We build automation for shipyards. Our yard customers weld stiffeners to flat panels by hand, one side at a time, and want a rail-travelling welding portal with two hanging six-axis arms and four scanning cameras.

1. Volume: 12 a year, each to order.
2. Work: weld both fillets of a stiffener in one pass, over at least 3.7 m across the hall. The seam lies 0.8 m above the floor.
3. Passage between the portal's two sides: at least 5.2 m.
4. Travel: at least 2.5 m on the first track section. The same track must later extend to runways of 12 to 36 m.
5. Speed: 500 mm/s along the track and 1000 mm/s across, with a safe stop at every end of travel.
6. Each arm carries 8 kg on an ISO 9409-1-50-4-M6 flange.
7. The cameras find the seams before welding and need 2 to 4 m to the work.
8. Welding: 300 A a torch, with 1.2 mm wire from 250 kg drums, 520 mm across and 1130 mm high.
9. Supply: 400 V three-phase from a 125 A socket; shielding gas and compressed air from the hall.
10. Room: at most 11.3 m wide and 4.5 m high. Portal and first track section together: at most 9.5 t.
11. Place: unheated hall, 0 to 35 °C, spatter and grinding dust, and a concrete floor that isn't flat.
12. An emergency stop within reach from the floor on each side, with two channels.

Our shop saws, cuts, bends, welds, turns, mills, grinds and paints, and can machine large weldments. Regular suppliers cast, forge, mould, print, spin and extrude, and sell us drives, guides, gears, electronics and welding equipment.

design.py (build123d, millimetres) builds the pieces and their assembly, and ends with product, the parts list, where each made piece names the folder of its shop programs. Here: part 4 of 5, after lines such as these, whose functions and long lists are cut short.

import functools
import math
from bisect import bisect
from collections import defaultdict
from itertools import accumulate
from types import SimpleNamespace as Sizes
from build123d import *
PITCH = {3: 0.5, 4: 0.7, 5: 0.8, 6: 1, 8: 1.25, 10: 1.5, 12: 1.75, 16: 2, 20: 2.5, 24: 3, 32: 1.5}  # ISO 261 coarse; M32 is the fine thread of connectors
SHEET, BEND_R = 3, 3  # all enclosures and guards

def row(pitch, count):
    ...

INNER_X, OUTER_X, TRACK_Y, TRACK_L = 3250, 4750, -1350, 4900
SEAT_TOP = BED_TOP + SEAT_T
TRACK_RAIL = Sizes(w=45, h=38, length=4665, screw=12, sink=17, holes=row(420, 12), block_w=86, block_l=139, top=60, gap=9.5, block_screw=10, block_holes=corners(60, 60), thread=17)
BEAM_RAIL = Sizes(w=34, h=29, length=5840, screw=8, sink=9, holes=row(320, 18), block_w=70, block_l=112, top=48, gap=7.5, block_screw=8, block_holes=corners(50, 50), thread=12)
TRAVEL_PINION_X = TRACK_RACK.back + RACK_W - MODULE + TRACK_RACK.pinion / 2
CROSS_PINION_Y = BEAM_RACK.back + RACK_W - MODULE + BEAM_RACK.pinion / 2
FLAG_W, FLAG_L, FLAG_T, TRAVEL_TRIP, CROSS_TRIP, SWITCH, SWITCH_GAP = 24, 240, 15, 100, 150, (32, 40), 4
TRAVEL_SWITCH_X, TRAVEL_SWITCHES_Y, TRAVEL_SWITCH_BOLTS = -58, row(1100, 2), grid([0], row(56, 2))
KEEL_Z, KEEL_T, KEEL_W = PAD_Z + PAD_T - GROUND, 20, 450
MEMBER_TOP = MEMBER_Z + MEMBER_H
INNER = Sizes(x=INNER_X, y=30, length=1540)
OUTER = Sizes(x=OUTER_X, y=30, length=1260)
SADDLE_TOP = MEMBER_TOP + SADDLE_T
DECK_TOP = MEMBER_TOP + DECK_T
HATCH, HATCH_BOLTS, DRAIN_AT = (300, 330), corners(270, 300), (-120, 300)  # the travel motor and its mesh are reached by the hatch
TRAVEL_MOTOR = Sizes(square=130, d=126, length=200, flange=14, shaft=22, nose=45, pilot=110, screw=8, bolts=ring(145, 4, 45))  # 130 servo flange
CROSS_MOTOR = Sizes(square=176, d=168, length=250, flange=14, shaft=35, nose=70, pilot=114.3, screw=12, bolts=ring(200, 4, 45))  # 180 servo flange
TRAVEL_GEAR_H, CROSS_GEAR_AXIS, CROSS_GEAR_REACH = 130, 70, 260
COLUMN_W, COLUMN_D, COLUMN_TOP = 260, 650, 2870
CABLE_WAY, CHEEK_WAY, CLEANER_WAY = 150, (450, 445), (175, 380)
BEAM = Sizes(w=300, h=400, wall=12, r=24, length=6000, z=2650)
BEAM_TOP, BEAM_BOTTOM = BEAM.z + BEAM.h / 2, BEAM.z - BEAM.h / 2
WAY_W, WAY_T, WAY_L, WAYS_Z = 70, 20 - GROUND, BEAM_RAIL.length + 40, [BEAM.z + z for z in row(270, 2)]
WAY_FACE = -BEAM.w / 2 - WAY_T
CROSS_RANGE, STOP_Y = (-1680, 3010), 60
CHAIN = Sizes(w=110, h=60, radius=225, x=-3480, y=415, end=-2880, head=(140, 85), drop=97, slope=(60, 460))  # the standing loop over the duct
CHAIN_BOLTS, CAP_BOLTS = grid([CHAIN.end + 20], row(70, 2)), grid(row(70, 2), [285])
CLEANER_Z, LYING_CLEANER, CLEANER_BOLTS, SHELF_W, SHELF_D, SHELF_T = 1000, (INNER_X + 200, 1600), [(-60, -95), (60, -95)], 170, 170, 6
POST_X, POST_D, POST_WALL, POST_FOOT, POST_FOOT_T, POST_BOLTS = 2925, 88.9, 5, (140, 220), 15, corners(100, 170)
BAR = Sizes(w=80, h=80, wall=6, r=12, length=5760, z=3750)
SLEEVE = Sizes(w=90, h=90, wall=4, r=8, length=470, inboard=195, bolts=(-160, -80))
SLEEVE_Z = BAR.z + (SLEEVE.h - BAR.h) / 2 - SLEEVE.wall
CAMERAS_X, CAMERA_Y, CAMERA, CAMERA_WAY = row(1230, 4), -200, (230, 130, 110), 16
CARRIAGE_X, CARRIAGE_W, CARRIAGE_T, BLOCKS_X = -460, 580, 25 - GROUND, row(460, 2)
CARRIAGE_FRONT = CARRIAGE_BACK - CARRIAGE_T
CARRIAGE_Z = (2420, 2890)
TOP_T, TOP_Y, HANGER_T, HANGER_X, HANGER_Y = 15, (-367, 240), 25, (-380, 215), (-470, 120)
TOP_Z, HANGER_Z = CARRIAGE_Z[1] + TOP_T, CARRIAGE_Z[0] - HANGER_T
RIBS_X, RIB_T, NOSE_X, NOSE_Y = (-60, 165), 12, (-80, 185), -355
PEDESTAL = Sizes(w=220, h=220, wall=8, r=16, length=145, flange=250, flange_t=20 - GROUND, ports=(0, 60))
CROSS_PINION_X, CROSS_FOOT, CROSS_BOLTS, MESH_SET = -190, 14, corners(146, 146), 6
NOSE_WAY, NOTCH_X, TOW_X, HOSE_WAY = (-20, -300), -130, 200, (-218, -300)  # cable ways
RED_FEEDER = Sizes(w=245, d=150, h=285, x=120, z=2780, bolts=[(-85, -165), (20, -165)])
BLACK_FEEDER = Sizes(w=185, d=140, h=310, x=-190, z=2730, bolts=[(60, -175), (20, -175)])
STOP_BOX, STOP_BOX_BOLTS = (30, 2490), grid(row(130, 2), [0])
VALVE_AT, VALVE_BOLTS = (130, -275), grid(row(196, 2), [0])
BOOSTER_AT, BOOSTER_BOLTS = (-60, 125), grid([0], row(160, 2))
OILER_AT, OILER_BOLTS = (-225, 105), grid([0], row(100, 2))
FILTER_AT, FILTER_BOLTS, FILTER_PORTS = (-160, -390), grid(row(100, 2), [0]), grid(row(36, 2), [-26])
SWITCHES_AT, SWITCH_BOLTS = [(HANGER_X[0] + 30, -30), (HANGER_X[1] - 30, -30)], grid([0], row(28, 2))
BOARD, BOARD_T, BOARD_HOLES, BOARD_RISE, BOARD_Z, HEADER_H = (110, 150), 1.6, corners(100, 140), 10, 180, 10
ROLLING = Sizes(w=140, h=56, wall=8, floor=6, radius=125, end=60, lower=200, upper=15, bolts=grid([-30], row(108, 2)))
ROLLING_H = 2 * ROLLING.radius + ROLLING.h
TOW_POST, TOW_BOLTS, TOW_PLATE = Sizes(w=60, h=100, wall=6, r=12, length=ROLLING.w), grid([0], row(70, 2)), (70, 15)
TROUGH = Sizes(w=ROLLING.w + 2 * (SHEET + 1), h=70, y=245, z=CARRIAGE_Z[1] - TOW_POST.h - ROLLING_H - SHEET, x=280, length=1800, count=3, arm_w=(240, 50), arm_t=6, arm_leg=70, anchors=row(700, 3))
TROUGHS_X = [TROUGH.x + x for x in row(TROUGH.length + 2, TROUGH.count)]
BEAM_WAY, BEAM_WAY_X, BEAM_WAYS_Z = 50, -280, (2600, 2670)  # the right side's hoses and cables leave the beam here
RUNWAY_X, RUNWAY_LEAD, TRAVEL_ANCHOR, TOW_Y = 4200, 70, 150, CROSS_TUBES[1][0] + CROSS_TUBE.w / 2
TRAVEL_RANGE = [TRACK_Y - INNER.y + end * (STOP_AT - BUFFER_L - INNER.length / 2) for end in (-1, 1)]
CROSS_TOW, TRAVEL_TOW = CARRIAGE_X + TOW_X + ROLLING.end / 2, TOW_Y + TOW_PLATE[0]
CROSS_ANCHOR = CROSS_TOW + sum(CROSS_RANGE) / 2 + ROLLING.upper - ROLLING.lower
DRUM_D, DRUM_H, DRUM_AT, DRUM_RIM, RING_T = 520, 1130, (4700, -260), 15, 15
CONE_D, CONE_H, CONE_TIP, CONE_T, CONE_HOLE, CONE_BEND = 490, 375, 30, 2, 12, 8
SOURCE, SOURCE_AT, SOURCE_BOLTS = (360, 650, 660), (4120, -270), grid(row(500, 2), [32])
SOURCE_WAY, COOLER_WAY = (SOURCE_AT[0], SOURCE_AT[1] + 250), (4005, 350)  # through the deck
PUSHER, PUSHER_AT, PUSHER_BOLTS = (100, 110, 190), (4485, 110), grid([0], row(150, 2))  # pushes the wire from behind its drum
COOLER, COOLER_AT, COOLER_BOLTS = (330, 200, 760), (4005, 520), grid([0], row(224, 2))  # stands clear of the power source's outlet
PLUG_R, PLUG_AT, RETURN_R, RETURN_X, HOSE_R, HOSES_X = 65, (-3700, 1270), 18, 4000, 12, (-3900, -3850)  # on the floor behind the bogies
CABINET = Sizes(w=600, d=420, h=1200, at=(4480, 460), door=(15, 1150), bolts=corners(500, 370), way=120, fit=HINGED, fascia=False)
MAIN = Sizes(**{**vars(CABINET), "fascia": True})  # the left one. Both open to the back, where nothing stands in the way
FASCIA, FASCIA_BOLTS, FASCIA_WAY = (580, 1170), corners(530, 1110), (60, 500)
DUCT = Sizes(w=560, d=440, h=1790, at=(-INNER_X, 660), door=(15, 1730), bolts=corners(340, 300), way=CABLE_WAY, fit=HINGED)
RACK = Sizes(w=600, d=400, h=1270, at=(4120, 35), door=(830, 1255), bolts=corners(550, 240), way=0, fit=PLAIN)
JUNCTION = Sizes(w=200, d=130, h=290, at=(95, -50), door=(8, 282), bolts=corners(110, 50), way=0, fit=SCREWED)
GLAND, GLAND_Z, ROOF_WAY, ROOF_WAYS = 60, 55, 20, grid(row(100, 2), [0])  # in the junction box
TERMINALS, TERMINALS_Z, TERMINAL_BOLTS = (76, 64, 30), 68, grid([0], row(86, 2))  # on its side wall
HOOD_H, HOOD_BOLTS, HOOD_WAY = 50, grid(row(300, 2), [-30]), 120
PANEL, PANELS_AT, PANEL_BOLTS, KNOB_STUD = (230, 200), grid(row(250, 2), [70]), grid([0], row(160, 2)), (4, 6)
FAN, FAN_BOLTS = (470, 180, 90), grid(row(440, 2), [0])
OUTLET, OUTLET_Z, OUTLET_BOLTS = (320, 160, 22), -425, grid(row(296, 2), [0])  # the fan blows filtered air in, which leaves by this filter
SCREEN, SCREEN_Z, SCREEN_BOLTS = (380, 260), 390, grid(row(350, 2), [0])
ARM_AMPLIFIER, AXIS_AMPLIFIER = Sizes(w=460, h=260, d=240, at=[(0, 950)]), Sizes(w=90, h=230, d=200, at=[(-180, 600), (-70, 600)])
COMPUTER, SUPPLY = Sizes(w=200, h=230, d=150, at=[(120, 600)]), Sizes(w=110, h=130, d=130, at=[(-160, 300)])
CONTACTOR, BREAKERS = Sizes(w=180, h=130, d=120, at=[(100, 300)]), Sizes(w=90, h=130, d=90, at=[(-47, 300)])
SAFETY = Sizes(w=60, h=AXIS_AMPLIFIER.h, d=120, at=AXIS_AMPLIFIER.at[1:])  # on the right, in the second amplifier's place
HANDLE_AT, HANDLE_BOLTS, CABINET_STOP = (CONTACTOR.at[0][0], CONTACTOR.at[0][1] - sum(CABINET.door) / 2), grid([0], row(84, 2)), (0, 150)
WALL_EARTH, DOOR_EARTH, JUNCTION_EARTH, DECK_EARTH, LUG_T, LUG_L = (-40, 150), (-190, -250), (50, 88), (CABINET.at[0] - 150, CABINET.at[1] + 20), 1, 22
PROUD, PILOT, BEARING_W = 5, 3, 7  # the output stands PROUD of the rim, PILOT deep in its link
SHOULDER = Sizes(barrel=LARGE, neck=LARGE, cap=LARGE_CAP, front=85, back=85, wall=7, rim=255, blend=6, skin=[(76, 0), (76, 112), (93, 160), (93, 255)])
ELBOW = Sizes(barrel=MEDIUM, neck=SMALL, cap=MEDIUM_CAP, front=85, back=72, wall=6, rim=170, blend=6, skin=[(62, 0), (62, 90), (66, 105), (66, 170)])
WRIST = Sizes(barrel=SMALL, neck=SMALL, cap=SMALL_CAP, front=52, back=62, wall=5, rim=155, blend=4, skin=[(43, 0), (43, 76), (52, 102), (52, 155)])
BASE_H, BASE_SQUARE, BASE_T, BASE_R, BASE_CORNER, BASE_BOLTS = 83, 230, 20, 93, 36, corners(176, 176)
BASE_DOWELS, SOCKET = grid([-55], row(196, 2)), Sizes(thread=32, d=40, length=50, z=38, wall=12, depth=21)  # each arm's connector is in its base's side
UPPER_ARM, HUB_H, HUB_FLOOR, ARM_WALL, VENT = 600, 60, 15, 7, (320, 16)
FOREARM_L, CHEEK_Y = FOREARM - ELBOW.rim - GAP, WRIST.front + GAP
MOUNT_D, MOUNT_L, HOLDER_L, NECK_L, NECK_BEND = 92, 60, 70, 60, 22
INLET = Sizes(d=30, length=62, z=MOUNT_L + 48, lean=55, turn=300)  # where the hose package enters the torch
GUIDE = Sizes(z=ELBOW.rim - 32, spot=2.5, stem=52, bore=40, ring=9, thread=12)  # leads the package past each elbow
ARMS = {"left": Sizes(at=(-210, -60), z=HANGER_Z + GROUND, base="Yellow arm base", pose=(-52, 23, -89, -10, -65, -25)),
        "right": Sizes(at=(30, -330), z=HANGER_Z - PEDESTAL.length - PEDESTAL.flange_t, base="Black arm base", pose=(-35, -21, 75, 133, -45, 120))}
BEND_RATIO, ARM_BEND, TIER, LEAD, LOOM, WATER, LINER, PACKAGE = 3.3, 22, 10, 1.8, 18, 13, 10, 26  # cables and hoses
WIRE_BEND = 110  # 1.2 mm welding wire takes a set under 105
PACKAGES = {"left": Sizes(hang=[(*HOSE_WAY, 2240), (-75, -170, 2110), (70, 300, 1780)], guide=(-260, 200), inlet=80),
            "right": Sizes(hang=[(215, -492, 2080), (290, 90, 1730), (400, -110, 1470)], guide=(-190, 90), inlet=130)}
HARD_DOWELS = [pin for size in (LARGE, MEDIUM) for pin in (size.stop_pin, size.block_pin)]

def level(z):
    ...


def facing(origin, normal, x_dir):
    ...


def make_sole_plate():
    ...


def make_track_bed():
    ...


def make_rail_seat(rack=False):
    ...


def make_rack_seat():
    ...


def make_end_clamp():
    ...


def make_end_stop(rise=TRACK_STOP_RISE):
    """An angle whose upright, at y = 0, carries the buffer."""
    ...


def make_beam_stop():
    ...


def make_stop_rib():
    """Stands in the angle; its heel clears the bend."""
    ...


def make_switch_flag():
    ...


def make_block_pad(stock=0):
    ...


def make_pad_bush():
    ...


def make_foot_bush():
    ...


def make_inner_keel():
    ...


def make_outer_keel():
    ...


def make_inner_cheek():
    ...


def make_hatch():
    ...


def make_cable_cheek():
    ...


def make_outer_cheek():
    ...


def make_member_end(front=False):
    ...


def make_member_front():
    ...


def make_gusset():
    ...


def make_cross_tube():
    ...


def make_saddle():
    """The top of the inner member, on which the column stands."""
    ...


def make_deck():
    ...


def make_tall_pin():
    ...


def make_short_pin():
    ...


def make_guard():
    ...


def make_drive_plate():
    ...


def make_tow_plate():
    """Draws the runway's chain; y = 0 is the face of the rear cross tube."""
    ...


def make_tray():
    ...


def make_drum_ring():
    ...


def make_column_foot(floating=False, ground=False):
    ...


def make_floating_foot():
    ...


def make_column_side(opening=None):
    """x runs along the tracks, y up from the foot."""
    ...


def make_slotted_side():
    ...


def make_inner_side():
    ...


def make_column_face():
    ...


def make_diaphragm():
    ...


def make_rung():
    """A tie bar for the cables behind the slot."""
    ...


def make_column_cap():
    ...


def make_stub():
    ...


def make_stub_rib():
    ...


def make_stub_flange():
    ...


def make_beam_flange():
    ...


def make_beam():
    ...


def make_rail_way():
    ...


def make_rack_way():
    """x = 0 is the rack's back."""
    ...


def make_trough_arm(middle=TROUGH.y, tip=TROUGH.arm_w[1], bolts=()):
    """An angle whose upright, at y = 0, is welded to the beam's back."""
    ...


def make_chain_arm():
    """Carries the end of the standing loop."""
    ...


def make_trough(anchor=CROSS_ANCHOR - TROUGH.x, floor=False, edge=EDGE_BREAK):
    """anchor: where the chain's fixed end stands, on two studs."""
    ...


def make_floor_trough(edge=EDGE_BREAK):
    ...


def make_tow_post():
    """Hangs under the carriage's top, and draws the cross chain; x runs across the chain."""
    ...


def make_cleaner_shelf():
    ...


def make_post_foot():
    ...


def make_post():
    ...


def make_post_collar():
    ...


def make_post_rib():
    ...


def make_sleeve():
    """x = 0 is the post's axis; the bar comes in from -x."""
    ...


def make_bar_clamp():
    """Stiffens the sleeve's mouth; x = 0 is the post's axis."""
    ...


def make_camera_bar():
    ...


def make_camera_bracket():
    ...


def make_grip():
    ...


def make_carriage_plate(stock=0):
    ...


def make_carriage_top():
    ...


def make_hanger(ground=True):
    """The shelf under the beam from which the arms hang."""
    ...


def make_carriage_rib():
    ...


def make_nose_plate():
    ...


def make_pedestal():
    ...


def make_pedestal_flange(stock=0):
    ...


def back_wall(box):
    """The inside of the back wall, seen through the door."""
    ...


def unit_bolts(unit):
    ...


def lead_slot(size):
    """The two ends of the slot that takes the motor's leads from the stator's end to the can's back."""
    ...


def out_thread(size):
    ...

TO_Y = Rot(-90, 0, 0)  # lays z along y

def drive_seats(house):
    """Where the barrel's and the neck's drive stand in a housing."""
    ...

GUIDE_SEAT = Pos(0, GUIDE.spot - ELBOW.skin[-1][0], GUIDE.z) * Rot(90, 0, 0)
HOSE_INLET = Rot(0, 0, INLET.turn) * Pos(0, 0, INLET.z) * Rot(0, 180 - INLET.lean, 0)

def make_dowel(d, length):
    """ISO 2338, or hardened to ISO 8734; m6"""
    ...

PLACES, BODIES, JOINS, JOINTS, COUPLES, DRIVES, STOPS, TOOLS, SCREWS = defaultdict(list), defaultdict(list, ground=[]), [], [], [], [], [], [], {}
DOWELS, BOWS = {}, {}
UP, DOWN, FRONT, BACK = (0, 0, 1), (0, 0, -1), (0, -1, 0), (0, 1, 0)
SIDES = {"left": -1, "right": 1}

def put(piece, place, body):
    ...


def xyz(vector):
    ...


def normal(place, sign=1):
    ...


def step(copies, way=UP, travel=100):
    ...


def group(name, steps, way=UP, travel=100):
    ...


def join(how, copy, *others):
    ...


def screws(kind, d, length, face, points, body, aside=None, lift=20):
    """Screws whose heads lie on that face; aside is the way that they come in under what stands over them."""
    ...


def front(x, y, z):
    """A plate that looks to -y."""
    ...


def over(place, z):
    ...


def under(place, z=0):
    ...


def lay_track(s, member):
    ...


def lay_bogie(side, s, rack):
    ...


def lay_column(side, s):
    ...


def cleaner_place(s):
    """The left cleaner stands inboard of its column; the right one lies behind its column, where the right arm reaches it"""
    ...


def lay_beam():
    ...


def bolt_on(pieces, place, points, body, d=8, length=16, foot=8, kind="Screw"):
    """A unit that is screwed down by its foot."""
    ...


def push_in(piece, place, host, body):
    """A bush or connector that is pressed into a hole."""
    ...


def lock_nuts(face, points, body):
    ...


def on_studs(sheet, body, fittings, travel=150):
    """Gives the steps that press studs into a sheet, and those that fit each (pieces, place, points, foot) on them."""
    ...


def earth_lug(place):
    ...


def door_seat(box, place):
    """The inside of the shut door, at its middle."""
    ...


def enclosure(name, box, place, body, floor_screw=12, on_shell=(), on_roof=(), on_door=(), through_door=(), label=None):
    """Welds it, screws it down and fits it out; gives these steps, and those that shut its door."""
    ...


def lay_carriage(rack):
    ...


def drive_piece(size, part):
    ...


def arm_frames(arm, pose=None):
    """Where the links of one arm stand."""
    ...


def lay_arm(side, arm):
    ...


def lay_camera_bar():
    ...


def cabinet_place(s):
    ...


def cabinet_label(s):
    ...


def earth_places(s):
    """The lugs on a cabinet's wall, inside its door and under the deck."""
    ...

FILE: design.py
def lay_deck(s):
    body = "portal"

    def on_deck(at):
        return Pos(s * at[0], at[1], DECK_TOP)

    place, (wall_earth, door_earth, deck_earth) = cabinet_place(s), earth_places(s)
    wall, outside, face = place * Location(back_wall(CABINET)), over(door_seat(CABINET, place), SHEET), on_deck(CABINET.at) * front(0, -CABINET.d / 2, CABINET.h / 2)
    units = [("Arm amplifier", ARM_AMPLIFIER, 0), ("Axis amplifier", AXIS_AMPLIFIER, 0), ("Supply", SUPPLY, 0), ("Breakers", BREAKERS, 0)]
    if s < 0:
        units += [("Axis amplifier", AXIS_AMPLIFIER, 1), ("Motion controller", COMPUTER, 0), ("Contactor", CONTACTOR, 0)]
    else:
        units += [("Safety module", SAFETY, 0), ("Vision computer", COMPUTER, 0), ("Right contactor", CONTACTOR, 0)]
    on_shell = [([piece], wall * Pos(*unit.at[k]), unit_bolts(unit), 3) for piece, unit, k in units] + [earth_lug(wall_earth)] + ([([], face, FASCIA_BOLTS, SHEET)] if s < 0 else [])
    on_door = [(["Stop box", "Stop button"], outside * Pos(*CABINET_STOP), STOP_BOX_BOLTS, 8), (["Outlet filter"], outside * Pos(0, OUTLET_Z), OUTLET_BOLTS, 8), earth_lug(door_earth)]
    on_roof, handle = [(["Fan hood", "Fan filter"], over(on_deck(CABINET.at), CABINET.h), FAN_BOLTS, 8)], [(["Switch handle"], outside * Pos(*HANDLE_AT), HANDLE_BOLTS, 8)]
    steps, door = enclosure("Cabinet", MAIN if s < 0 else CABINET, place, body, 12, on_shell, on_roof, on_door, handle, cabinet_label(s))
    steps += door + bolt_on(["Earth lug"], deck_earth, [(0, 0)], body, 5, 8, LUG_T)
    if s < 0:
        fascia = put("Cabinet fascia", face, body)
        studs, screen = on_studs(fascia, body, [(["Screen"], face * Pos(0, SCREEN_Z, SHEET), SCREEN_BOLTS, 8)])
        steps += [*group(fascia, [step(fascia), *studs, *screen], FRONT), lock_nuts(over(face, SHEET), FASCIA_BOLTS, body)]
    steps += [push_in("Deck bush", on_deck(COOLER_WAY), f"Deck-{1 + (s > 0)}", body), *bolt_on(["Wire pusher"], on_deck(PUSHER_AT), PUSHER_BOLTS, body)]
    steps += bolt_on(["Cooler"], on_deck(COOLER_AT), COOLER_BOLTS, body)
    source = on_deck(SOURCE_AT)
    steps.append(step([put(piece, source, body) for piece in ("Power source", "Source bezel", "Source panel")]))
    steps += [screws("Screw", 8, 16, source * Location(facing((way * (SOURCE[0] / 2 + SHEET), 0, 0), (way, 0, 0), (0, way, 0))), SOURCE_BOLTS, body) for way in (-1, 1)]
    if s > 0:
        panels = [(["Rack panel"], door_seat(RACK, on_deck(RACK.at)) * Pos(*at, SHEET), PANEL_BOLTS, SHEET) for at in PANELS_AT]
        fixed, door = enclosure("Rack", RACK, on_deck(RACK.at), body, on_door=panels)
        locks = [step(put("Panel lock", over(seat, SHEET), body), normal(seat), 20) for _, seat, _, _ in panels]
        steps += fixed + door + locks
    drum = join("rests", put("Wire drum", on_deck(DRUM_AT), body), f"Deck-{1 + (s > 0)}")
    rim = over(on_deck(DRUM_AT), DRUM_H - DRUM_RIM)
    cone = join("rests", put("Drum cone", rim, body), drum)
    steps += [step(drum), step(cone), push_in("Cone bush", over(rim, CONE_H + CONE_T), cone, body)]
    return steps + bolt_on(["Torch cleaner"], cleaner_place(s), CLEANER_BOLTS, body, 6, 16, 10)


def lay_duct():
    body, place = "portal", Pos(*DUCT.at, SADDLE_TOP) * Rot(0, 0, 180)
    steps, door = enclosure("Duct", DUCT, place, body, 16, label="duct")
    hood = put("Duct hood", over(place, DUCT.h), body)
    steps += [step(hood, UP, 60), push_in("Floor bush", place * Pos(0, HOOD_WAY, DUCT.h + SHEET), hood, body)]
    for way in (-1, 1):
        skirt = place * Location(facing((way * (DUCT.w / 2 + SHEET), 0, DUCT.h), (way, 0, 0), (0, way, 0)))
        steps += [screws("Button screw", 5, 16, skirt, HOOD_BOLTS, body), lock_nuts(under(skirt, -2 * SHEET), HOOD_BOLTS, body)]
    return steps + door


def lay_loop():
    place = Pos(0, CHAIN.y, TROUGH.z)
    return [step(put("Cable chain", place, "portal"), UP, 400), screws("Screw", 5, 12, over(place, 6), CHAIN_BOLTS, "portal"), screws("Screw", 6, 20, Pos(-INNER_X, 0, COLUMN_TOP + 10), CAP_BOLTS, "portal")]


def lay_chain(name, axis, stroke, place, towed, trough, still, moves):
    """A rolling chain: place is the face of its fixed end on the trough's floor, with x toward the bow; its moving end is at x = towed."""
    bend = ROLLING.lower - stroke[0] / 2
    BOWS[name] = Sizes(place=place, towed=towed, bend=bend, still=still, moves=moves)
    studs, anchor = on_studs(trough, still, [(["Chain end"], place, ROLLING.bolts, ROLLING.floor)])
    bow, head = put("Chain bow", place * Pos(bend, 0), name), place * Pos(towed, 0, ROLLING_H) * Rot(180, 0, 0)
    tow = [step(put("Chain end", head, moves), DOWN), screws("Screw", 5, 12 if axis == "cross" else 16, over(head, ROLLING.floor), ROLLING.bolts, moves, Plane(place).y_dir * 200, ROLLING.h)]
    JOINTS.append({"name": name, "type": "slide", "on": still, "moves": name, "at": xyz((place * Pos(bend, 0)).position), "axis": xyz(Plane(place).x_dir), "range": [end / 2 for end in stroke], "lifts_off": True})
    COUPLES.append({"follows": name, "drive": axis, "ratio": 0.5, "cable": True})  # the upper run draws the bow
    return studs, [*anchor, step(bow, UP, 400), *tow]


def lay_cross_chain():
    top = Pos(CARRIAGE_X + TOW_X, TROUGH.y, TOP_Z)
    post = step(put("Tow post", over(top, -TOP_T - TOW_POST.h / 2) * Rot(0, 0, 90), "carriage"), BACK, 200)
    studs, chain = lay_chain("cross chain", "cross", CROSS_RANGE, Pos(CROSS_ANCHOR, TROUGH.y, TROUGH.z + SHEET), CROSS_TOW - CROSS_ANCHOR, "Trough-2", "portal", "carriage")
    return [post, screws("Screw", 8, 25, top, TOW_BOLTS, "carriage"), *studs, *chain]


def lay_runway_chain(side, s):
    """Gives the steps, and the trough that is anchored to the floor."""
    place = Pos(s * RUNWAY_X, TRAVEL_ANCHOR, SHEET) * Rot(0, 0, 90)
    trough = put("Floor trough", place * Pos(TROUGH.length / 2 - RUNWAY_LEAD, 0, -SHEET), "ground")
    studs, chain = lay_chain(f"{side} chain", "travel", TRAVEL_RANGE, place, TRAVEL_TOW - TRAVEL_ANCHOR, trough, "ground", "portal")
    return [*group(trough, [step(trough), *studs, *chain[:2]], BACK, 2000), *chain[2:]], trough


def lay_out():
    """Fills the tables, and gives the order of assembly and the plates that are anchored to the floor."""
    JOINTS.append({"name": "travel", "type": "slide", "on": "ground", "moves": "portal", "at": [-INNER_X, 0, SEAT_TOP + TRACK_RAIL.h], "axis": BACK, "range": TRAVEL_RANGE})
    JOINTS.append({"name": "cross", "type": "slide", "on": "portal", "moves": "carriage", "at": [CARRIAGE_X, WAY_FACE - BEAM_RAIL.h, WAYS_Z[1]], "axis": (1, 0, 0), "range": CROSS_RANGE})
    order, soles = [], []
    for side, s in SIDES.items():
        (inner_steps, inner), (outer_steps, outer) = lay_track(s, INNER), lay_track(s, OUTER)
        bogie, motor = lay_bogie(side, s, inner.rack)
        chain, trough = lay_runway_chain(side, s)
        order += inner_steps + outer_steps + bogie + chain + lay_column(side, s)
        soles += [inner.sole, outer.sole, trough]
        DRIVES.append({"joint": "travel", "by": motor, "rated": 3620, "peak": 7240, "speed": 500, "brake": True})  # 6.4 N m x 35 x 0.9 on a radius of 55.7; the reducer bears twice that
    order += lay_duct()
    beam, rack = lay_beam()
    order += beam + lay_loop() + lay_carriage(rack) + lay_cross_chain()
    for side, arm in ARMS.items():
        order += lay_arm(side, arm)
    plugs = [("Mains plug", PLUG_AT[0], PLUG_R), *[("Return plug", s * RETURN_X, RETURN_R) for s in SIDES.values()], *[("Hose plug", x, HOSE_R) for x in HOSES_X]]
    plugs = step([put(piece, Pos(x, PLUG_AT[1], r) * TO_Y, "ground") for piece, x, r in plugs], BACK, 400)
    return order + lay_camera_bar() + lay_deck(-1) + lay_deck(1) + [plugs], soles


def copies(piece, shape):
    return [Compound.cast(shape.wrapped.Moved(place.wrapped)) for place in PLACES[piece]]


# ---------------------------------------------------------------- cables


def cable(d, corners, finish="black rubber", bend=None):
    """Runs from corner to corner, (body, point) or (body, point, radius), and rounds each."""
    spots = [Vector(corner[1]) for corner in corners]
    ways = [(b - a).normalized() for a, b in zip(spots, spots[1:])]
    through = [(corners[0][0], spots[0], ways[0])]
    for (body, _, *radius), spot, a, b in zip(corners[1:], spots[1:], ways, ways[1:]):
        r, half = radius[0] if radius else bend or BEND_RATIO * d, math.radians(a.get_angle(b)) / 2
        if (spot - a * r * math.tan(half) - through[-1][1]).length > 1:
            through.append((body, spot - a * r * math.tan(half), a))
        if half > 0.45:
            through.append((body, spot + (b - a).normalized() * (r / math.cos(half) - r), (a + b).normalized()))
        if half > 0.01:
            through.append((body, spot + b * r * math.tan(half), b))
    through.append((corners[-1][0], spots[-1], ways[-1]))
    return {"d": d, "finish": finish, "through": [[body, [round(v, 2) for v in spot], [round(v, 4) for v in way]] for body, spot, way in through]}


def inside(body, place, *points, radius=None):
    """Corners of a cable, given in a piece's own coordinates."""
    return [(body, (place * Pos(*point)).position, *([radius] if radius else [])) for point in points]


def fixed(*points, radius=None):
    return inside("portal", Pos(0, 0, 0), *points, radius=radius)


def carried(*points, radius=None):
    return inside("carriage", Pos(CARRIAGE_X, 0, 0), *points, radius=radius)


def from_plug(s, unit, d, shift=0, number=0, out=None):
    """Out of the plugs of a unit in the cabinet."""
    x, z = unit.at[number]
    face = CABINET.d / 2 - SHEET - unit.d - 14
    return inside("portal", cabinet_place(s), *[(x + shift, y, z + 30 - unit.h / 2) for y in (face, out or face - 4 * d - 25)])


def under_cabinet(s, lane, rise):
    """Down through the deck. A cable keeps its lane along y."""
    return fixed(*[(s * (CABINET.at[0] - rise), CABINET.at[1] + lane, z) for z in (DECK_TOP + 110, CHEEK_WAY[1] + rise)])


def onto_door(s, x, y, sag):
    """In a slack loop past the hinges, and on to that place inside the door."""
    place, z = cabinet_place(s), sum(CABINET.door) / 2 + y
    door = functools.partial(inside, f"{cabinet_label(s)} door", door_seat(CABINET, place))
    return inside("portal", place, (-235, -110, z), (-235, -120, z - sag)) + door((-190, y - sag, -30), (-190, y - 60, -25), (x, y - 60 * (x < -180), -25))


def to_column(s, lane, rise):
    """In through the cheek, up the column and into the beam."""
    x, z = s * (INNER_X - 10 + 0.7 * lane), CHEEK_WAY[1] + rise
    return fixed((x, CHEEK_WAY[0] + lane, z), (x, -rise, z), (x, -rise, BEAM_BOTTOM + 30), (s * (INNER_X + rise), lane, BEAM.z + rise))


def into_lane(s, lane, rise):
    return fixed((s * (INNER_X + 450), CHEEK_WAY[0] + lane, CHEEK_WAY[1] + rise))


def from_source(s, x, y, z):
    """Down from a socket in its floor."""
    return fixed(*[(s * (SOURCE_WAY[0] + x), SOURCE_WAY[1] + y, high) for high in (DECK_TOP + SHEET, z)])


def round_bow(name, lane, tier):
    """Through a rolling chain, from behind its fixed end to behind its moving end. Tier counts outward."""
    bow, r, low, high = BOWS[name], ROLLING.radius + tier, ROLLING.h / 2 - tier, ROLLING_H - ROLLING.h / 2 + tier
    fixed_end = inside(bow.still, bow.place, (-ROLLING.end - 10, lane, low), (-1, lane, low))
    bend = inside(name, bow.place, (bow.bend + r, lane, low), (bow.bend + r, lane, high), radius=r)
    return fixed_end + bend + inside(bow.moves, bow.place, (bow.towed - 1, lane, high), (bow.towed - ROLLING.end - 10, lane, high))

def chain_runs():
    """The links between each chain's ends and its bow, whose number changes as it rolls, are drawn as their side bands"""
    runs = []
    for name, bow in BOWS.items():
        for lane in row(ROLLING.w - ROLLING.wall, 2):
            for body, x, z, run in ((bow.still, 0, ROLLING.h / 2, ROLLING.lower), (bow.moves, bow.towed, ROLLING_H - ROLLING.h / 2, ROLLING.upper)):
                runs.append(cable(ROLLING.wall, inside(body, bow.place, (x, lane, z)) + inside(name, bow.place, (bow.bend + 1 - run, lane, z)), PLASTIC))
    return runs


def from_left(lane, rise, chain_lane, tier):
    """Up the duct, round the standing loop, along the trough and through the cross chain."""
    x, y, r, low = CHAIN.x + CHAIN.radius + tier, CHAIN.y + chain_lane, CHAIN.radius + tier, TROUGH.z + CHAIN.drop + CHAIN.h / 2 - tier
    duct, hood, z, foot = DUCT.at[1] + chain_lane, DUCT.at[1] - HOOD_WAY + chain_lane, CHEEK_WAY[1] + rise, -INNER_X - lane / 2
    riser = fixed((foot, CHEEK_WAY[0] + lane, z), (foot, duct, z), (foot, duct, 900), (x, hood, 2200), (x, hood, low + tier + 50), (x, y, low + r - 50))
    loop, run = fixed((x, y, low + 2 * r), (x - 2 * r, y, low + 2 * r), (x - 2 * r, y, low), radius=r), low - CHAIN.drop
    loop += fixed((CHAIN.x + CHAIN.slope[0], y, low), (CHAIN.x + CHAIN.slope[1], y, run), (CHAIN.end + 100, y, run), (TROUGHS_X[0] - TROUGH.length / 2 - 60, TROUGH.y + chain_lane, run))
    return riser + loop + round_bow("cross chain", chain_lane, tier)


def from_right(lane, rise, chain_lane, tier, way):
    """Up the right column, along the beam, out of its back at that place in the hole, and through the cross chain."""
    x, z, y = BEAM_WAY_X + way[0], BEAM_WAYS_Z[tier < 0] + way[1], TROUGH.y + chain_lane
    out = fixed((x, lane, z), (x, y, z), (x + 180, y, z), (CROSS_ANCHOR - 150, y, TROUGH.z + SHEET + ROLLING.h / 2 - tier))
    return to_column(1, lane, rise) + out + round_bow("cross chain", chain_lane, tier)


def off_chain(x, y, tier, top):
    """From the tow post, up behind the carriage's top."""
    return carried((x, y, TOP_Z - TOP_T - TOW_POST.h - ROLLING.h / 2 + tier), (x, y, TOP_Z + top))


def from_floor(s, start, lane, tier, d):
    """From that point on the floor, in a turn to the runway's chain, and through it."""
    x, y = s * RUNWAY_X - lane, TRAVEL_ANCHOR - RUNWAY_LEAD - 50 - BEND_RATIO * d + s * lane / 2
    turn = inside("ground", Pos(0, 0, 0), start, (start[0], start[1] - 100, d / 2), (start[0], y, d / 2), (x, y, SHEET + ROLLING.h / 2 - tier))
    return turn + round_bow(f"{'left' if s < 0 else 'right'} chain", lane, tier)


def under_tube(s, lane, tier, y):
    """On from the runway's chain, under the rear cross tube."""
    return fixed((s * RUNWAY_X - lane, y, SHEET + ROLLING_H - ROLLING.h / 2 + tier))


def terminal_at(lane, rise):
    return carried((JUNCTION.at[0] + JUNCTION.w / 2 - SHEET - TERMINALS[2], JUNCTION.at[1] + lane, TOP_Z + GLAND_Z + rise))


def into_junction(lane, rise):
    x, y, z = *JUNCTION.at, TOP_Z + GLAND_Z + rise
    return carried((x + lane, y + 160, z), (x + lane, y + 50, z), (x + lane, y + 10, z))


def down_nose(lane, rise, z):
    """From the junction box's side into the nose of the carriage."""
    x, y, high = NOSE_WAY[0] + lane, NOSE_WAY[1] + rise, TOP_Z + GLAND_Z + rise
    return carried((-75 + lane, JUNCTION.at[1] - lane, high), (x, y, high), (x, y, z))


def to_lug(place, body="portal"):
    return inside(body, place, (0, -LUG_L - 60, 20), (0, -LUG_L - 25, 3), (0, -LUG_L, 3))


def to_cleaner(s, lane):
    """Up through the saddle."""
    x, y, z = s * INNER_X + CLEANER_WAY[0], CLEANER_WAY[1] + lane, CHEEK_WAY[1] + 20
    if s > 0:
        return fixed((x, CHEEK_WAY[0] + 30, z), (x, y, z)) + inside("portal", cleaner_place(s), (48, COLUMN_D / 2 - y, LYING_CLEANER[0] - x))
    return fixed((x, CHEEK_WAY[0] + 46, z), (x, y, z), (x, y, CLEANER_Z - 150)) + inside("portal", cleaner_place(s), (115, -95, -40), (115, -95, 60 + 2 * lane), (48, -95, 60 + 2 * lane))


def weld_supplies():
    """Wire, current, water and gas to the carriage, the work returns, and air to the cleaners."""
    runs, z = [], CHEEK_WAY[1]
    behind, tip = BOOSTER_AT[1] + 60, DECK_TOP + DRUM_H - DRUM_RIM + CONE_H
    for s in SIDES.values():
        def onward(lane, rise, chain_lanes, tier, way, x, y, top):
            across = from_right(lane, rise, chain_lanes[1], tier, way) if s > 0 else from_left(lane, rise, chain_lanes[0], tier)
            return into_lane(s, lane, rise) + across + off_chain(BOOSTER_AT[0] + s * x, y, tier, top) + carried((BOOSTER_AT[0] + s * x, behind, TOP_Z + top))

        drum, pusher = (s * DRUM_AT[0], DRUM_AT[1]), (s * PUSHER_AT[0], PUSHER_AT[1])
        runs.append(cable(6, fixed((*drum, tip - CONE_H - 235), (*drum, tip + WIRE_BEND + 5), (*pusher, tip + WIRE_BEND + 5), (*pusher, DECK_TOP + PUSHER[2] + 20)), "clear", WIRE_BEND))
        liner = fixed((*pusher, DECK_TOP), (*pusher, z + 2), (s * (INNER_X + 700), CHEEK_WAY[0] - 4, z + 2))
        runs.append(cable(LINER, liner + onward(-4, 2, (29, 40), TIER, (0, 13), 25, behind + WIRE_BEND + 2, 165), "black rubber", WIRE_BEND))
        runs.append(cable(6, fixed(*[(pusher[0] + 15 * s, pusher[1] - 15, high) for high in (DECK_TOP, z + 60)]) + from_source(s, 18, 14, z + 60)[::-1]))
        runs.append(cable(18, from_source(s, -16, 8, z + 22) + onward(15, 22, (23, 42), -TIER, (0, 10), 25, behind + 80, 110)))
        for k, way in enumerate((-1, 1)):  # flow and return
            x = s * (COOLER_WAY[0] + 9 * way)
            hose = fixed(*[(x, y, high) for y, high in ((COOLER_AT[1] - COOLER[1] / 2, DECK_TOP + 70), (COOLER_WAY[1] + 8, DECK_TOP + 70), (COOLER_WAY[1] + 8, z - 16 * k))])
            runs.append(cable(WATER, hose + onward(12 - 30 * k, -16 * k, (14 * k - 36, 14 * k - 8), TIER, (8 * way, -5), 40 + 15 * k, behind + 72, 55), ("blue rubber", "red rubber")[k]))
        lead = from_floor(s, (s * RETURN_X, PLUG_AT[1], RETURN_R), 30 * s, -TIER, 18) + under_tube(s, 30 * s, -TIER, 375) + fixed((s * (RUNWAY_X - 30), 375, z + 40))
        runs.append(cable(18, lead + from_source(s, -4, -14, z + 40)[::-1]))
    (left, right), port = [(FILTER_AT[0] + px, FILTER_AT[1] + py) for px, py in FILTER_PORTS], HANGER_Z
    gas, air = [from_floor(-1, (x, PLUG_AT[1], HOSE_R), lane, -TIER, 10) + under_tube(-1, lane, -TIER, CHEEK_WAY[0] + y) + fixed((-RUNWAY_X - lane, CHEEK_WAY[0] + y, z - 15))
                for x, lane, y in zip(HOSES_X, (0, 20), (28, 44))]
    over_top = off_chain(-10, behind + 80, TIER, 250) + carried((-60, -130, TOP_Z + 250), (*left, TOP_Z + 60), (*left, port))
    runs.append(cable(10, gas + from_left(28, -15, 18, TIER) + over_top))
    valve, feed = (VALVE_AT[0] - 85, VALVE_AT[1] - 40, TOP_Z + 40), TOP_Z + 70
    runs.append(cable(10, carried((*right, port), (*right, valve[2]), (valve[0] - 60, *valve[1:]), valve)))
    runs.append(cable(6, carried((valve[0], VALVE_AT[1], feed + 10), (-125, VALVE_AT[1], feed + 10), (-125, VALVE_AT[1], BLACK_FEEDER.z + BLACK_FEEDER.h / 2))))
    runs.append(cable(6, carried((190, VALVE_AT[1] - 75, feed), (190, VALVE_AT[1] - 140, feed), (190, VALVE_AT[1] - 140, RED_FEEDER.z + RED_FEEDER.h / 2))))
    tee = -INNER_X - 300, CHEEK_WAY[0] + 44, z - 15
    runs.append(cable(8, air + fixed(tee) + to_cleaner(-1, 5), "blue rubber"))
    runs.append(cable(8, fixed(tee) + to_column(-1, 44, -15) + to_column(1, 44, -15)[::-1] + to_cleaner(1, 5), "blue rubber"))
    return runs


def cabinet_wiring(s):
    """Inside one cabinet. The safety unit is the controller on the left, and its module on the right."""
    box, (wall_earth, door_earth, deck_earth), door = cabinet_place(s), earth_places(s), f"{cabinet_label(s)} door"
    switch, breakers, supply, computer, arm = [(unit, 0) for unit in (CONTACTOR, BREAKERS, SUPPLY, COMPUTER, ARM_AMPLIFIER)]
    safety, amplifiers = computer if s < 0 else (SAFETY, 0), [arm] + [(AXIS_AMPLIFIER, k) for k in range(2 if s < 0 else 1)]
    links = [(18, switch, -20, breakers, 0), (12, breakers, 18, switch, -45), (6, breakers, -24, supply, 30), (6, supply, 20, computer, -70), (5, safety, -8, switch, 58)]  # power, and the contactors' coils
    links += [(6, supply, 10, safety, -14), (5, safety, 14, computer, -50)] if s > 0 else []
    for k, amplifier in enumerate(amplifiers):
        links += [(8, switch, 8 * k - 71, amplifier, -22), (6, safety, 7 * k - 2, amplifier, -12)]  # 400 V; bus, safe torque off and 24 V
    runs = [cable(d, from_plug(s, a[0], d, x, a[1], -95 - 7 * k) + from_plug(s, b[0], d, u, b[1], -95 - 7 * k)[::-1]) for k, (d, a, x, b, u) in enumerate(links)]
    runs.append(cable(5, from_plug(s, safety[0], 5, -2, out=-90) + onto_door(s, *CABINET_STOP, 250) + inside(door, door_seat(CABINET, box), (*CABINET_STOP, SHEET))))
    to_deck = fixed(*[(s * CABINET.at[0], DECK_EARTH[1], z) for z in (DECK_TOP + 110, MEMBER_TOP - 25)]) + to_lug(deck_earth)[1:]
    for way in (from_plug(s, CONTACTOR, 6, 70)[::-1], onto_door(s, *DOOR_EARTH, 220)[:3] + to_lug(door_earth, door), to_deck):
        runs.append(cable(6, to_lug(wall_earth)[::-1] + way, "green rubber"))
    runs.append(cable(5, from_plug(s, SUPPLY, 5, -25) + inside("portal", box, (-255, -100, 700), (-255, -100, CABINET.h - 60), (-100, 0, CABINET.h - 60), (-100, 0, CABINET.h))))
    if s < 0:
        x, z = -FASCIA_WAY[0], CABINET.h / 2 + FASCIA_WAY[1]
        runs.append(cable(5, from_plug(s, COMPUTER, 5, -60, out=-80) + inside("portal", box, (x, -80, z), (x, CABINET.d / 2 + SHEET, z))))
    return runs


def portal_cables():
    runs, deck = cabinet_wiring(-1) + cabinet_wiring(1), DECK_TOP - 70
    for s in SIDES.values():
        safety, motor = COMPUTER if s < 0 else SAFETY, (s * (INNER_X + TRAVEL_PINION_X), INNER.y + TRAVEL_MOTOR.d / 2 + 1, KEEL_Z + TRAVEL_GEAR_H + TRAVEL_MOTOR.length - 57)
        runs.append(cable(11, from_plug(s, AXIS_AMPLIFIER, 11) + under_cabinet(s, -46, 12) + fixed((motor[0], CHEEK_WAY[0] - 46, CHEEK_WAY[1] + 12), (motor[0], 200, motor[2]), motor)))
        runs.append(cable(20, from_plug(s, BREAKERS, 20, -10) + under_cabinet(s, -22, 36) + from_source(s, 16, -4, CHEEK_WAY[1] + 36)[::-1]))
        runs.append(cable(8, from_plug(s, safety, 8, 6) + under_cabinet(s, 0, 48) + from_source(s, 2, 20, deck + 5)[::-1]))  # arc on, set values and stop
        x, y, high = s * COOLER_WAY[0], COOLER_WAY[1] - 12, DECK_TOP + 110
        runs.append(cable(8, from_plug(s, BREAKERS, 8, -20) + under_cabinet(s, -40, 30) + fixed((x, y, deck), (x, y, high), (x, COOLER_AT[1] - COOLER[1] / 2, high))))
        runs.append(cable(8, from_plug(s, safety, 8, 12) + under_cabinet(s, 46, 20) + to_cleaner(s, -5)))
        drain, low = (s * (INNER_X + DRAIN_AT[0]), INNER.y + DRAIN_AT[1]), KEEL_Z - 25
        for way, at in zip((-1, 1), TRAVEL_SWITCHES_Y):
            side, hole = s * (INNER_X + TRAVEL_SWITCH_X - SWITCH[0] / 2), (drain[0], drain[1] + 6 * way)
            under_keel = fixed((hole[0], CHEEK_WAY[0] - 46, CHEEK_WAY[1] - 10), (*hole, CHEEK_WAY[1] - 10), (*hole, low), (hole[0], INNER.y + at, low), (side, INNER.y + at, low))
            runs.append(cable(5, from_plug(s, AXIS_AMPLIFIER, 5, 20 + 6 * way) + under_cabinet(s, -46, -10) + under_keel))
    for units, d, lane, rise in (((BREAKERS, CONTACTOR), 30, 0, -32), ((COMPUTER, SAFETY), 8, -22, -18)):
        left, right = (from_plug(s, unit, d, 10) + under_cabinet(s, lane, rise) + to_column(s, lane, rise) for s, unit in zip(SIDES.values(), units))
        runs.append(cable(d, left + right[::-1]))
    breakout = PLUG_AT[0], TRAVEL_ANCHOR + 200, 18  # here the mains cable parts into five single cores, which bear the chain's bend
    runs.append(cable(36, inside("ground", Pos(0, 0, 0), (*PLUG_AT, PLUG_R), (PLUG_AT[0], PLUG_AT[1] - 150, PLUG_R), (PLUG_AT[0], PLUG_AT[1] - 450, 18), breakout)))
    for lane, (y, rise) in zip(row(13, 5), ((-36, -28), (-25, -40), (24, -20), (25, -40), (36, -28))):
        up = under_cabinet(-1, y, rise)[0]
        across = under_tube(-1, lane, TIER, CABINET.at[1] + y)
        switch = inside("portal", cabinet_place(-1), *[(CONTACTOR.at[0][0] + 2 * lane, 150, z) for z in (160, CONTACTOR.at[0][1] - CONTACTOR.h / 2)])
        runs.append(cable(12, from_floor(-1, breakout, lane, TIER, 12) + across + fixed((up[1].X, up[1].Y, across[0][1].Z)) + [up] + switch))
    eyes = [fixed((x, 0, BAR.z), (x, -BAR.w / 2 - 25, BAR.z), (x, CAMERA_Y + CAMERA[1] / 2 + 25, BAR.z)) for x in CAMERAS_X]
    top = SLEEVE_Z + SLEEVE.h / 2
    lamps = [fixed((x, 0, BAR.z), (x, 0, top)) for x in (-POST_X, POST_X)]
    for lane, end in zip((-8.4, -2.8, 2.8, -14, 14, 8.4), eyes + lamps):
        post = fixed((POST_X, lane, BEAM.z + 45), (POST_X, lane, BAR.z - 50 if end is lamps[1] else BAR.z))
        runs.append(cable(5, from_plug(1, COMPUTER, 5, 2 * lane) + under_cabinet(1, lane + 20, 42) + to_column(1, lane, 45) + post + end))
    return runs


def arm_looms():
    """From each amplifier to the junction box's terminals, and on down the nose and the pedestal to that arm's connector."""
    runs, right = [], ARMS["right"]
    port, wall = right.z + PEDESTAL.flange_t + PEDESTAL.length / 2, right.at[0] + PEDESTAL.w / 2
    for (side, s), y in zip(SIDES.items(), PEDESTAL.ports[::-1]):
        across = from_left(-22, 2, -26, -TIER) if s < 0 else from_right(-22, 2, -7, -TIER, (0, -10))
        into = off_chain(JUNCTION.at[0] - 50 + 10 * s, 275, -TIER, GLAND_Z + 15) + into_junction(10 * s - 4, 4)[:2] + terminal_at(-10 * s, 4)
        runs.append(cable(LOOM, from_plug(s, ARM_AMPLIFIER, LOOM, -150) + under_cabinet(s, -22, 2) + across + into))
        arm, y = ARMS[side], right.at[1] + y
        x, z = arm.at[0] + BASE_R + SOCKET.length, arm.z - BASE_H + SOCKET.z
        down = terminal_at(-10 * s, -4) + down_nose(10 * s, -4, 2600) + carried((right.at[0], y + 5 * s, HANGER_Z + 60), (right.at[0], y + 5 * s, port))
        loop = [(wall + 150, y, port), (wall + 150, arm.at[1], z)] if s > 0 else [(wall + 120, y, port), (wall + 120, y + 60, port - 190), (wall, arm.at[1], port - 150), (x + 70, arm.at[1], z)]
        runs.append(cable(LOOM, down + carried(*loop, (x, arm.at[1], z))))
    return runs


def carriage_cables():
    runs, ahead, high = arm_looms(), BOOSTER_AT[1] - 60, TOP_Z + 110
    motor = CROSS_PINION_X - CROSS_GEAR_REACH - CROSS_MOTOR.length + 57, CROSS_PINION_Y + CROSS_MOTOR.d / 2 + 1, TOP_Z + CROSS_GEAR_AXIS
    runs.append(cable(11, from_plug(-1, AXIS_AMPLIFIER, 11, 0, 1) + under_cabinet(-1, 40, 0) + from_left(40, 0, -41, -TIER) + off_chain(-200, 260, -TIER, 15) + carried((motor[0], 110, TOP_Z + 15), motor)))
    board, (x, y) = JUNCTION.at[1] + JUNCTION.d / 2 - SHEET - BOARD_RISE - BOARD_T, JUNCTION.at

    def from_board(shift, rise=-56):
        """Out of a plug, so far from the board's middle."""
        return carried((x + shift, board - HEADER_H, TOP_Z + BOARD_Z + rise), (x + shift, board - 55, TOP_Z + BOARD_Z + rise))

    control = off_chain(x - 25, 290, -TIER, GLAND_Z + 15) + into_junction(0, -16)[:2] + carried((x, board - 55, TOP_Z + GLAND_Z - 16))
    runs.append(cable(10, from_plug(-1, COMPUTER, 10, 40) + under_cabinet(-1, 29, 20) + from_left(29, 20, 8, -TIER) + control + from_board(0, -26)[::-1]))

    # On from the booster to the feeders
    black, red = (BLACK_FEEDER.x, CARRIAGE_FRONT - 75), (RED_FEEDER.x, NOSE_Y - RIB_T - 75)
    runs.append(cable(PACKAGE, carried((BOOSTER_AT[0] - 25, ahead, high), (BOOSTER_AT[0] - 25, -200, high), (*black, high), (*black, BLACK_FEEDER.z + BLACK_FEEDER.h / 2))))
    runs.append(cable(PACKAGE, carried((BOOSTER_AT[0] + 25, ahead, high), (BOOSTER_AT[0] + 25, -150, high), (-100, red[1], high - 20), (-100, red[1], RED_FEEDER.z), (red[0] - RED_FEEDER.w / 2, red[1], RED_FEEDER.z))))
    for shift, feeder, top in ((-25, (-215, -300), BLACK_FEEDER.z + BLACK_FEEDER.h / 2), (25, (30, -470), RED_FEEDER.z + RED_FEEDER.h / 2)):
        runs.append(cable(LINER, carried(*[(BOOSTER_AT[0] + shift, along, TOP_Z + 165) for along in (ahead, -170)], (*feeder, TOP_Z + 165), (*feeder, top)), "black rubber", WIRE_BEND))

    # From the brake board: each arm's six brake pairs come from the terminals, and go back to them
    roof = TOP_Z + JUNCTION.h
    for lane, rise in zip(row(14, 4), (62, 38, 20, -4)):
        runs.append(cable(7, from_board(lane + 5, rise) + carried((x + lane / 2 + 25, y + lane, TOP_Z + GLAND_Z + 34)) + terminal_at(lane, 34)))
    runs.append(cable(9, terminal_at(-26, 44) + carried((x - 50, y, TOP_Z + GLAND_Z + 44), (x - 50, y, roof + 35), (BOOSTER_AT[0] + 40, BOOSTER_AT[1], roof + 95), (BOOSTER_AT[0] + 40, BOOSTER_AT[1], TOP_Z + 197))))
    runs.append(cable(9, from_board(-41) + carried((x + 50, y - 8, TOP_Z + BOARD_Z), (x + 50, y, roof + 35), (VALVE_AT[0] + 20, VALVE_AT[1] + 110, roof + 10), (VALVE_AT[0] - 20, VALVE_AT[1] + 30, TOP_Z + 230), (VALVE_AT[0] - 20, VALVE_AT[1] + 30, TOP_Z + 175))))
    gear = CROSS_PINION_X - 145, CROSS_PINION_Y + 40  # the reducer's port for the pinion's oil; its felt wheel is left out
    runs.append(cable(9, carried((*OILER_AT, TOP_Z + 215), (*OILER_AT, TOP_Z + 380), (gear[0], OILER_AT[1] - 40, TOP_Z + 380), (*gear, TOP_Z + CROSS_GEAR_AXIS + 63), radius=48)))
    runs.append(cable(4, from_board(-23) + carried((x - 40, y + 20, TOP_Z + GLAND_Z + 12), (-70, y + 20, TOP_Z + GLAND_Z + 12), (-150, OILER_AT[1] - 60, TOP_Z + 30), (-160, OILER_AT[1], TOP_Z + 30), (OILER_AT[0] + 38, OILER_AT[1], TOP_Z + 30))))
    runs.append(cable(5, from_board(38) + carried((x - 40, y - 8, TOP_Z + GLAND_Z + 18)) + down_nose(8, 18, STOP_BOX[1] + 60) + carried((STOP_BOX[0], NOSE_WAY[1] + 10, STOP_BOX[1]), (STOP_BOX[0], NOSE_Y - RIB_T, STOP_BOX[1]))))
    for (sx, sy), way in zip(SWITCHES_AT, (-1, 1)):
        lane, low, side = 3 * way, CARRIAGE_Z[0] + 4, sx - way * SWITCH[0] / 2
        across = carried((NOTCH_X + lane, CARRIAGE_FRONT - 25, low), (NOTCH_X + lane, -175, low), (side - 25 * way, -175, low), (side - 25 * way, sy, low), (side, sy, low))
        runs.append(cable(4, from_board(5 + 10 * way) + carried((x - 40, y - lane, TOP_Z + GLAND_Z - 20)) + down_nose(lane, -20, 2480) + carried((NOTCH_X + lane, NOSE_WAY[1] + lane, 2480)) + across))
    lug = Pos(CARRIAGE_X + x, y, TOP_Z) * Location(back_wall(JUNCTION)) * Pos(*JUNCTION_EARTH)
    runs.append(cable(4, terminal_at(28, -10) + carried((x + JUNCTION_EARTH[0], y + 28, TOP_Z + GLAND_Z - 10)) + inside("carriage", lug, (0, -LUG_L - 21, 3), (0, -LUG_L, 3)), "green rubber"))
    return runs


def drive_leads(size, seat, body):
    """Three phases and two brake leads, from the terminals on the encoder. They lie along the brake and in the can's slot, inside the housing's bore."""
    head = size.brake / 2
    start = [(head, size.end_z + 0.5), (head + LEAD / 2 + 0.3, size.brake_z)]
    phase = [(start[1][0], size.can_z), (lead_slot(size)[0], size.floor_z), (lead_slot(size)[0], size.stack_z)]
    ways = [(y, start + phase) for y in row(LEAD, 3)] + [(y, start + [(head, size.brake_z + 10)]) for y in (-6, 6)]
    return [cable(LEAD, inside(body, seat, *[(math.sqrt(r * r - y * y), y, z) for r, z in way]), "orange rubber") for y, way in ways]


def hose_package(side, arm):
    """Wire, current, gas and water can't bear the bends and the twist inside the arm. Their package hangs behind it, from the feeder,
    in a belly that pays out through the guide on the elbow, to the torch"""
    f, way = arm_frames(arm), PACKAGES[side]
    feeder = BLACK_FEEDER if side == "left" else RED_FEEDER
    hang = carried((*way.hang[0][:2], feeder.z - feeder.h / 2), *way.hang)
    along = inside(f"{side} elbow", f.elbow * GUIDE_SEAT, *[(0, y, GUIDE.stem + GUIDE.ring) for y in way.guide])
    inlet = inside(f"{side} torch", f.torch * HOSE_INLET, (0, 0, INLET.length + way.inlet), (0, 0, INLET.length))
    return cable(PACKAGE, hang + along + inlet, "black rubber", WIRE_BEND)


def arm_cables(side, arm):
    """Each drive's hybrid cable, side by side through the reducers' centre tubes. To bear the twist it has no jacket: its fine-stranded
    FEP cores lie loose and greased in a braided sleeve, which ends past the last tube"""
    f = arm_frames(arm)
    links = {link: functools.partial(inside, f"{side} {link}", frame) for link, frame in zip(("shoulder", "upper arm", "elbow", "forearm", "wrist", "torch"), (f.shoulder, f.upper, f.elbow, f.forearm, f.wrist, f.torch))}
    shoulder, upper, elbow, forearm, wrist, torch = links.values()

    def way(lane, through, row_y=0, bend=ARM_BEND):
        """From the connector, through so many links."""
        legs = [inside("carriage", f.base, (BASE_R - SOCKET.wall, 0.7 * lane, SOCKET.z + row_y / 2), (-lane, -row_y, SOCKET.z), radius=bend) + shoulder((lane, row_y, SHOULDER.rim - 60)),
                shoulder((lane, 0, 80), (lane, -80, 66), (lane, -80, 0)) + upper((0, lane, 36), (UPPER_ARM, lane, 36)),
                elbow((lane, -64, 0), (lane, -64, 54)),
                elbow((lane, 0, 65)) + forearm((42, 0, lane), (122, 79, lane), (FOREARM_L, 81, lane))]
        return [corner for leg in legs[:through] for corner in leg]

    def backs(house):
        """The backs of the barrel's and the neck's encoder."""
        return house.front - house.barrel.depth + house.barrel.end_z, house.rim - house.neck.depth + house.neck.end_z

    (j2, j1), (j3, j4), (j5, j6) = backs(SHOULDER), backs(ELBOW), backs(WRIST)
    x4, x6, x5, x3 = row(6.8, 4)
    hybrids = [(8, way(0, 1, 9, 25), shoulder((0, 9, j1 + 10), (0, 9, j1 - 22), (-38, 27, j1 - 22), (-38, 27, j1))),
               (8, way(0, 1, -9, 25), shoulder((0, -9, j1 + 10), (0, -9, 88), (0, j2 - 22, 78), (0, j2 - 22, 38), (0, j2, 38))),
               (7, way(x3, 2), elbow((x3, j3 + 5, 0), (x3, j3 - 15, 0), (x3, j3 - 15, 30), (x3, j3, 30))),
               (7, way(x4, 3), elbow((x4, -40, 57), (x4, -22, 60), (x4, -22, j4))),
               (7, way(x5, 4), wrist((x5, j5 + 5, 0), (x5, j5 - 14, 0), (x5, j5 - 14, 27), (x5, j5, 27))),
               (7, way(x6, 4), wrist((x6, j5 + 5, 0), (x6, -48, 0), (x6, -48, 42), (x6, -21, 42), (x6, -21, j6)))]
    runs = [run for d, jacket, cores in hybrids for run in (cable(d, jacket + cores[:1], bend=ARM_BEND), cable(2 * d - 10, cores))]
    runs.append(cable(3, wrist((22, 0, j6), (22, 0, j6 - 11), (0, 0, j6 - 11), (0, 0, 85)) + torch((0, 0, MOUNT_L - 18))))  # seam sensor and collision mount: such loose cores, alone in J6's tube
    for link, frame, house in (("shoulder", f.shoulder, SHOULDER), ("elbow", f.elbow, ELBOW), ("wrist", f.wrist, WRIST)):
        for size, seat in zip((house.barrel, house.neck), drive_seats(house)):
            runs += drive_leads(size, frame * seat, f"{side} {link}")
    return [*runs, hose_package(side, arm)]


def cables():
    return chain_runs() + portal_cables() + weld_supplies() + carriage_cables() + [one for side, arm in ARMS.items() for one in arm_cables(side, arm)]


YELLOW, BLACK, DARK, GREY, SILVER, RED = "#e6c010 paint", "#1e1e1e paint", "#383838 paint", "#c6c6c4 paint", "#b4b4b4 paint", "#d81c1c paint"
PLASTIC, RUBBER = "#161616 plastic", "black rubber"
S355, S235, DC01, A356 = "structural steel S355", "mild steel S235", "steel DC01", "aluminium A356"
STEEL_DENSITY = 0.00785  # g a mm3
ROLLING_CHAIN = "rolling cable chain 140 x 56, radius 125, with end brackets and strain relief"


def made(folder, material, finish):
    return {"folder": folder, "material": material, "finish": finish}


def bought(name, finish, grams, **more):
    return {"bought": name, "finish": finish, "grams": grams, **more}


def tapped(d, points, face, depth, male=False):
    return [{"male": male, "d": d, "pitch": PITCH[d], "from": xyz(face.from_local_coords((x, y, 0))), "to": xyz(face.from_local_coords((x, y, -depth)))} for x, y in points]


def dowel_part(d, length):
    if (d, length) in HARD_DOWELS:
        return bought(f"hardened dowel pin ISO 8734 {d} x {length}", "steel", round(make_dowel(d, length).volume * STEEL_DENSITY))
    return {"bought": f"ISO2338 {d}x{length}"}


def drive_parts(size):
    """What is bought for one size of arm drive."""
    gear, motor = size.grams
    names = {"motor": f"frameless servo motor {size.stator} mm 400 V {size.motor}", "brake": f"spring-applied brake {size.brake} mm 24 V 8 W",
             "encoder": f"hollow multi-turn absolute encoder {size.brake} mm 5 V with terminals for motor and brake", "gear": f"hollow {size.gear}, {size.ratio}:1, with output bearing, seal and centre tube",
             "bearing": f"ball bearing {size.shaft} x {size.bearing} x {BEARING_W} 2RS C3"}
    parts = {"stator": ("motor", "copper", 0.72 * motor), "rotor": ("motor", "steel", 0.28 * motor), "brake": ("brake", "blackened steel", 0.45 * motor), "brake disc": ("brake", "steel", 0.07 * motor),
             "encoder head": ("encoder", "green plastic", 0.04 * motor), "encoder ring": ("encoder", "steel", 0.03 * motor), "bearing outer": ("bearing", "steel", 0.5 * size.shaft),
             "bearing inner": ("bearing", "steel", 0.4 * size.shaft), "gear case": ("gear", "blackened steel", 0.5 * gear), "gear output": ("gear", "steel", 0.475 * gear), "gear input": ("gear", "steel", 0.025 * gear)}
    pieces = {drive_piece(size, part): bought(names[unit], finish, round(grams)) for part, (unit, finish, grams) in parts.items()}
    pieces[drive_piece(size, "gear output")]["threads"] = tapped(size.out_screw, size.out_bolts, level(size.top_z), out_thread(size))
    return pieces


if __name__ == "__main__":
    order, soles = lay_out()
    assembly = Compound(children=[
        *copies("Sole plate", make_sole_plate()),  # Sole plate
        *copies("Track bed", make_track_bed()),  # Track bed
        *copies("Rail seat", make_rail_seat()),  # Rail seat
        *copies("Rack seat", make_rack_seat()),  # Rack seat
        *copies("End clamp", make_end_clamp()),  # End clamp
        *copies("End stop", make_end_stop()),  # End stop
        *copies("Beam stop", make_beam_stop()),  # Beam stop
        *copies("Stop rib", make_stop_rib()),  # Stop rib
        *copies("Beam stop rib", make_stop_rib()),  # Beam stop rib
        *copies("Track flag", make_switch_flag()),  # Track flag
        *copies("Beam flag", make_switch_flag()),  # Beam flag
        *copies("Hatch", make_hatch()),  # Hatch
        *copies("Block pad", make_block_pad()),  # Block pad
        *copies("Inner keel", make_inner_keel()),  # Inner keel
        *copies("Outer keel", make_outer_keel()),  # Outer keel
        *copies("Inner cheek", make_inner_cheek()),  # Inner cheek
        *copies("Cable cheek", make_cable_cheek()),  # Cable cheek
        *copies("Outer cheek", make_outer_cheek()),  # Outer cheek
        *copies("Member end", make_member_end()),  # Member end
        *copies("Member front", make_member_front()),  # Member front
        *copies("Gusset", make_gusset()),  # Gusset
        *copies("Cross tube", make_cross_tube()),  # Cross tube
        *copies("Saddle", make_saddle()),  # Saddle
        *copies("Deck", make_deck()),  # Deck
        *copies("Drive plate", make_drive_plate()),  # Drive plate
        *copies("Tow plate", make_tow_plate()),  # Tow plate
        *copies("Pad bush", make_pad_bush()),  # Pad bush
        *copies("Foot bush", make_foot_bush()),  # Foot bush
        *copies("Drum ring", make_drum_ring()),  # Drum ring
        *copies("Tall pin", make_tall_pin()),  # Tall pin
        *copies("Short pin", make_short_pin()),  # Short pin
        *copies("Tray", make_tray()),  # Tray
        *copies("Guard", make_guard()),  # Guard
        *copies("Column foot", make_column_foot()),  # Column foot
        *copies("Floating foot", make_floating_foot()),  # Floating foot
        *copies("Column side", make_column_side()),  # Column side
        *copies("Slotted side", make_slotted_side()),  # Slotted side
        *copies("Inner side", make_inner_side()),  # Inner side
        *copies("Column face", make_column_face()),  # Column face
        *copies("Diaphragm", make_diaphragm()),  # Diaphragm
        *copies("Rung", make_rung()),  # Rung
        *copies("Column cap", make_column_cap()),  # Column cap
        *copies("Stub", make_stub()),  # Stub
        *copies("Stub rib", make_stub_rib()),  # Stub rib

        *copies("Stub flange", make_stub_flange()),  # Stub flange
        *copies("Beam flange", make_beam_flange()),  # Beam flange
        *copies("Beam", make_beam()),  # Beam
        *copies("Rail way", make_rail_way()),  # Rail way
        *copies("Rack way", make_rack_way()),  # Rack way
        *copies("Trough arm", make_trough_arm()),  # Trough arm
        *copies("Trough", make_trough()),  # Trough
        *copies("Chain arm", make_chain_arm()),  # Chain arm
        *copies("Floor trough", make_floor_trough()),  # Floor trough
        *copies("Tow post", make_tow_post()),  # Tow post
        *copies("Cleaner shelf", make_cleaner_shelf()),  # Cleaner shelf
        *copies("Post foot", make_post_foot()),  # Post foot
        *copies("Post", make_post()),  # Post
        *copies("Post rib", make_post_rib()),  # Post rib
        *copies("Sleeve", make_sleeve()),  # Sleeve
        *copies("Post collar", make_post_collar()),  # Post collar
        *copies("Bar clamp", make_bar_clamp()),  # Bar clamp
        *copies("Camera bar", make_camera_bar()),  # Camera bar
        *copies("Camera bracket", make_camera_bracket()),  # Camera bracket
        *copies("Grip", make_grip()),  # Grip
        *copies("Carriage plate", make_carriage_plate()),  # Carriage plate
        *copies("Carriage top", make_carriage_top()),  # Carriage top
        *copies("Hanger", make_hanger()),  # Hanger
        *copies("Carriage rib", make_carriage_rib()),  # Carriage rib
        *copies("Nose plate", make_nose_plate()),  # Nose plate
        *copies("Pedestal", make_pedestal()),  # Pedestal
        *copies("Pedestal flange", make_pedestal_flange()),  # Pedestal flange
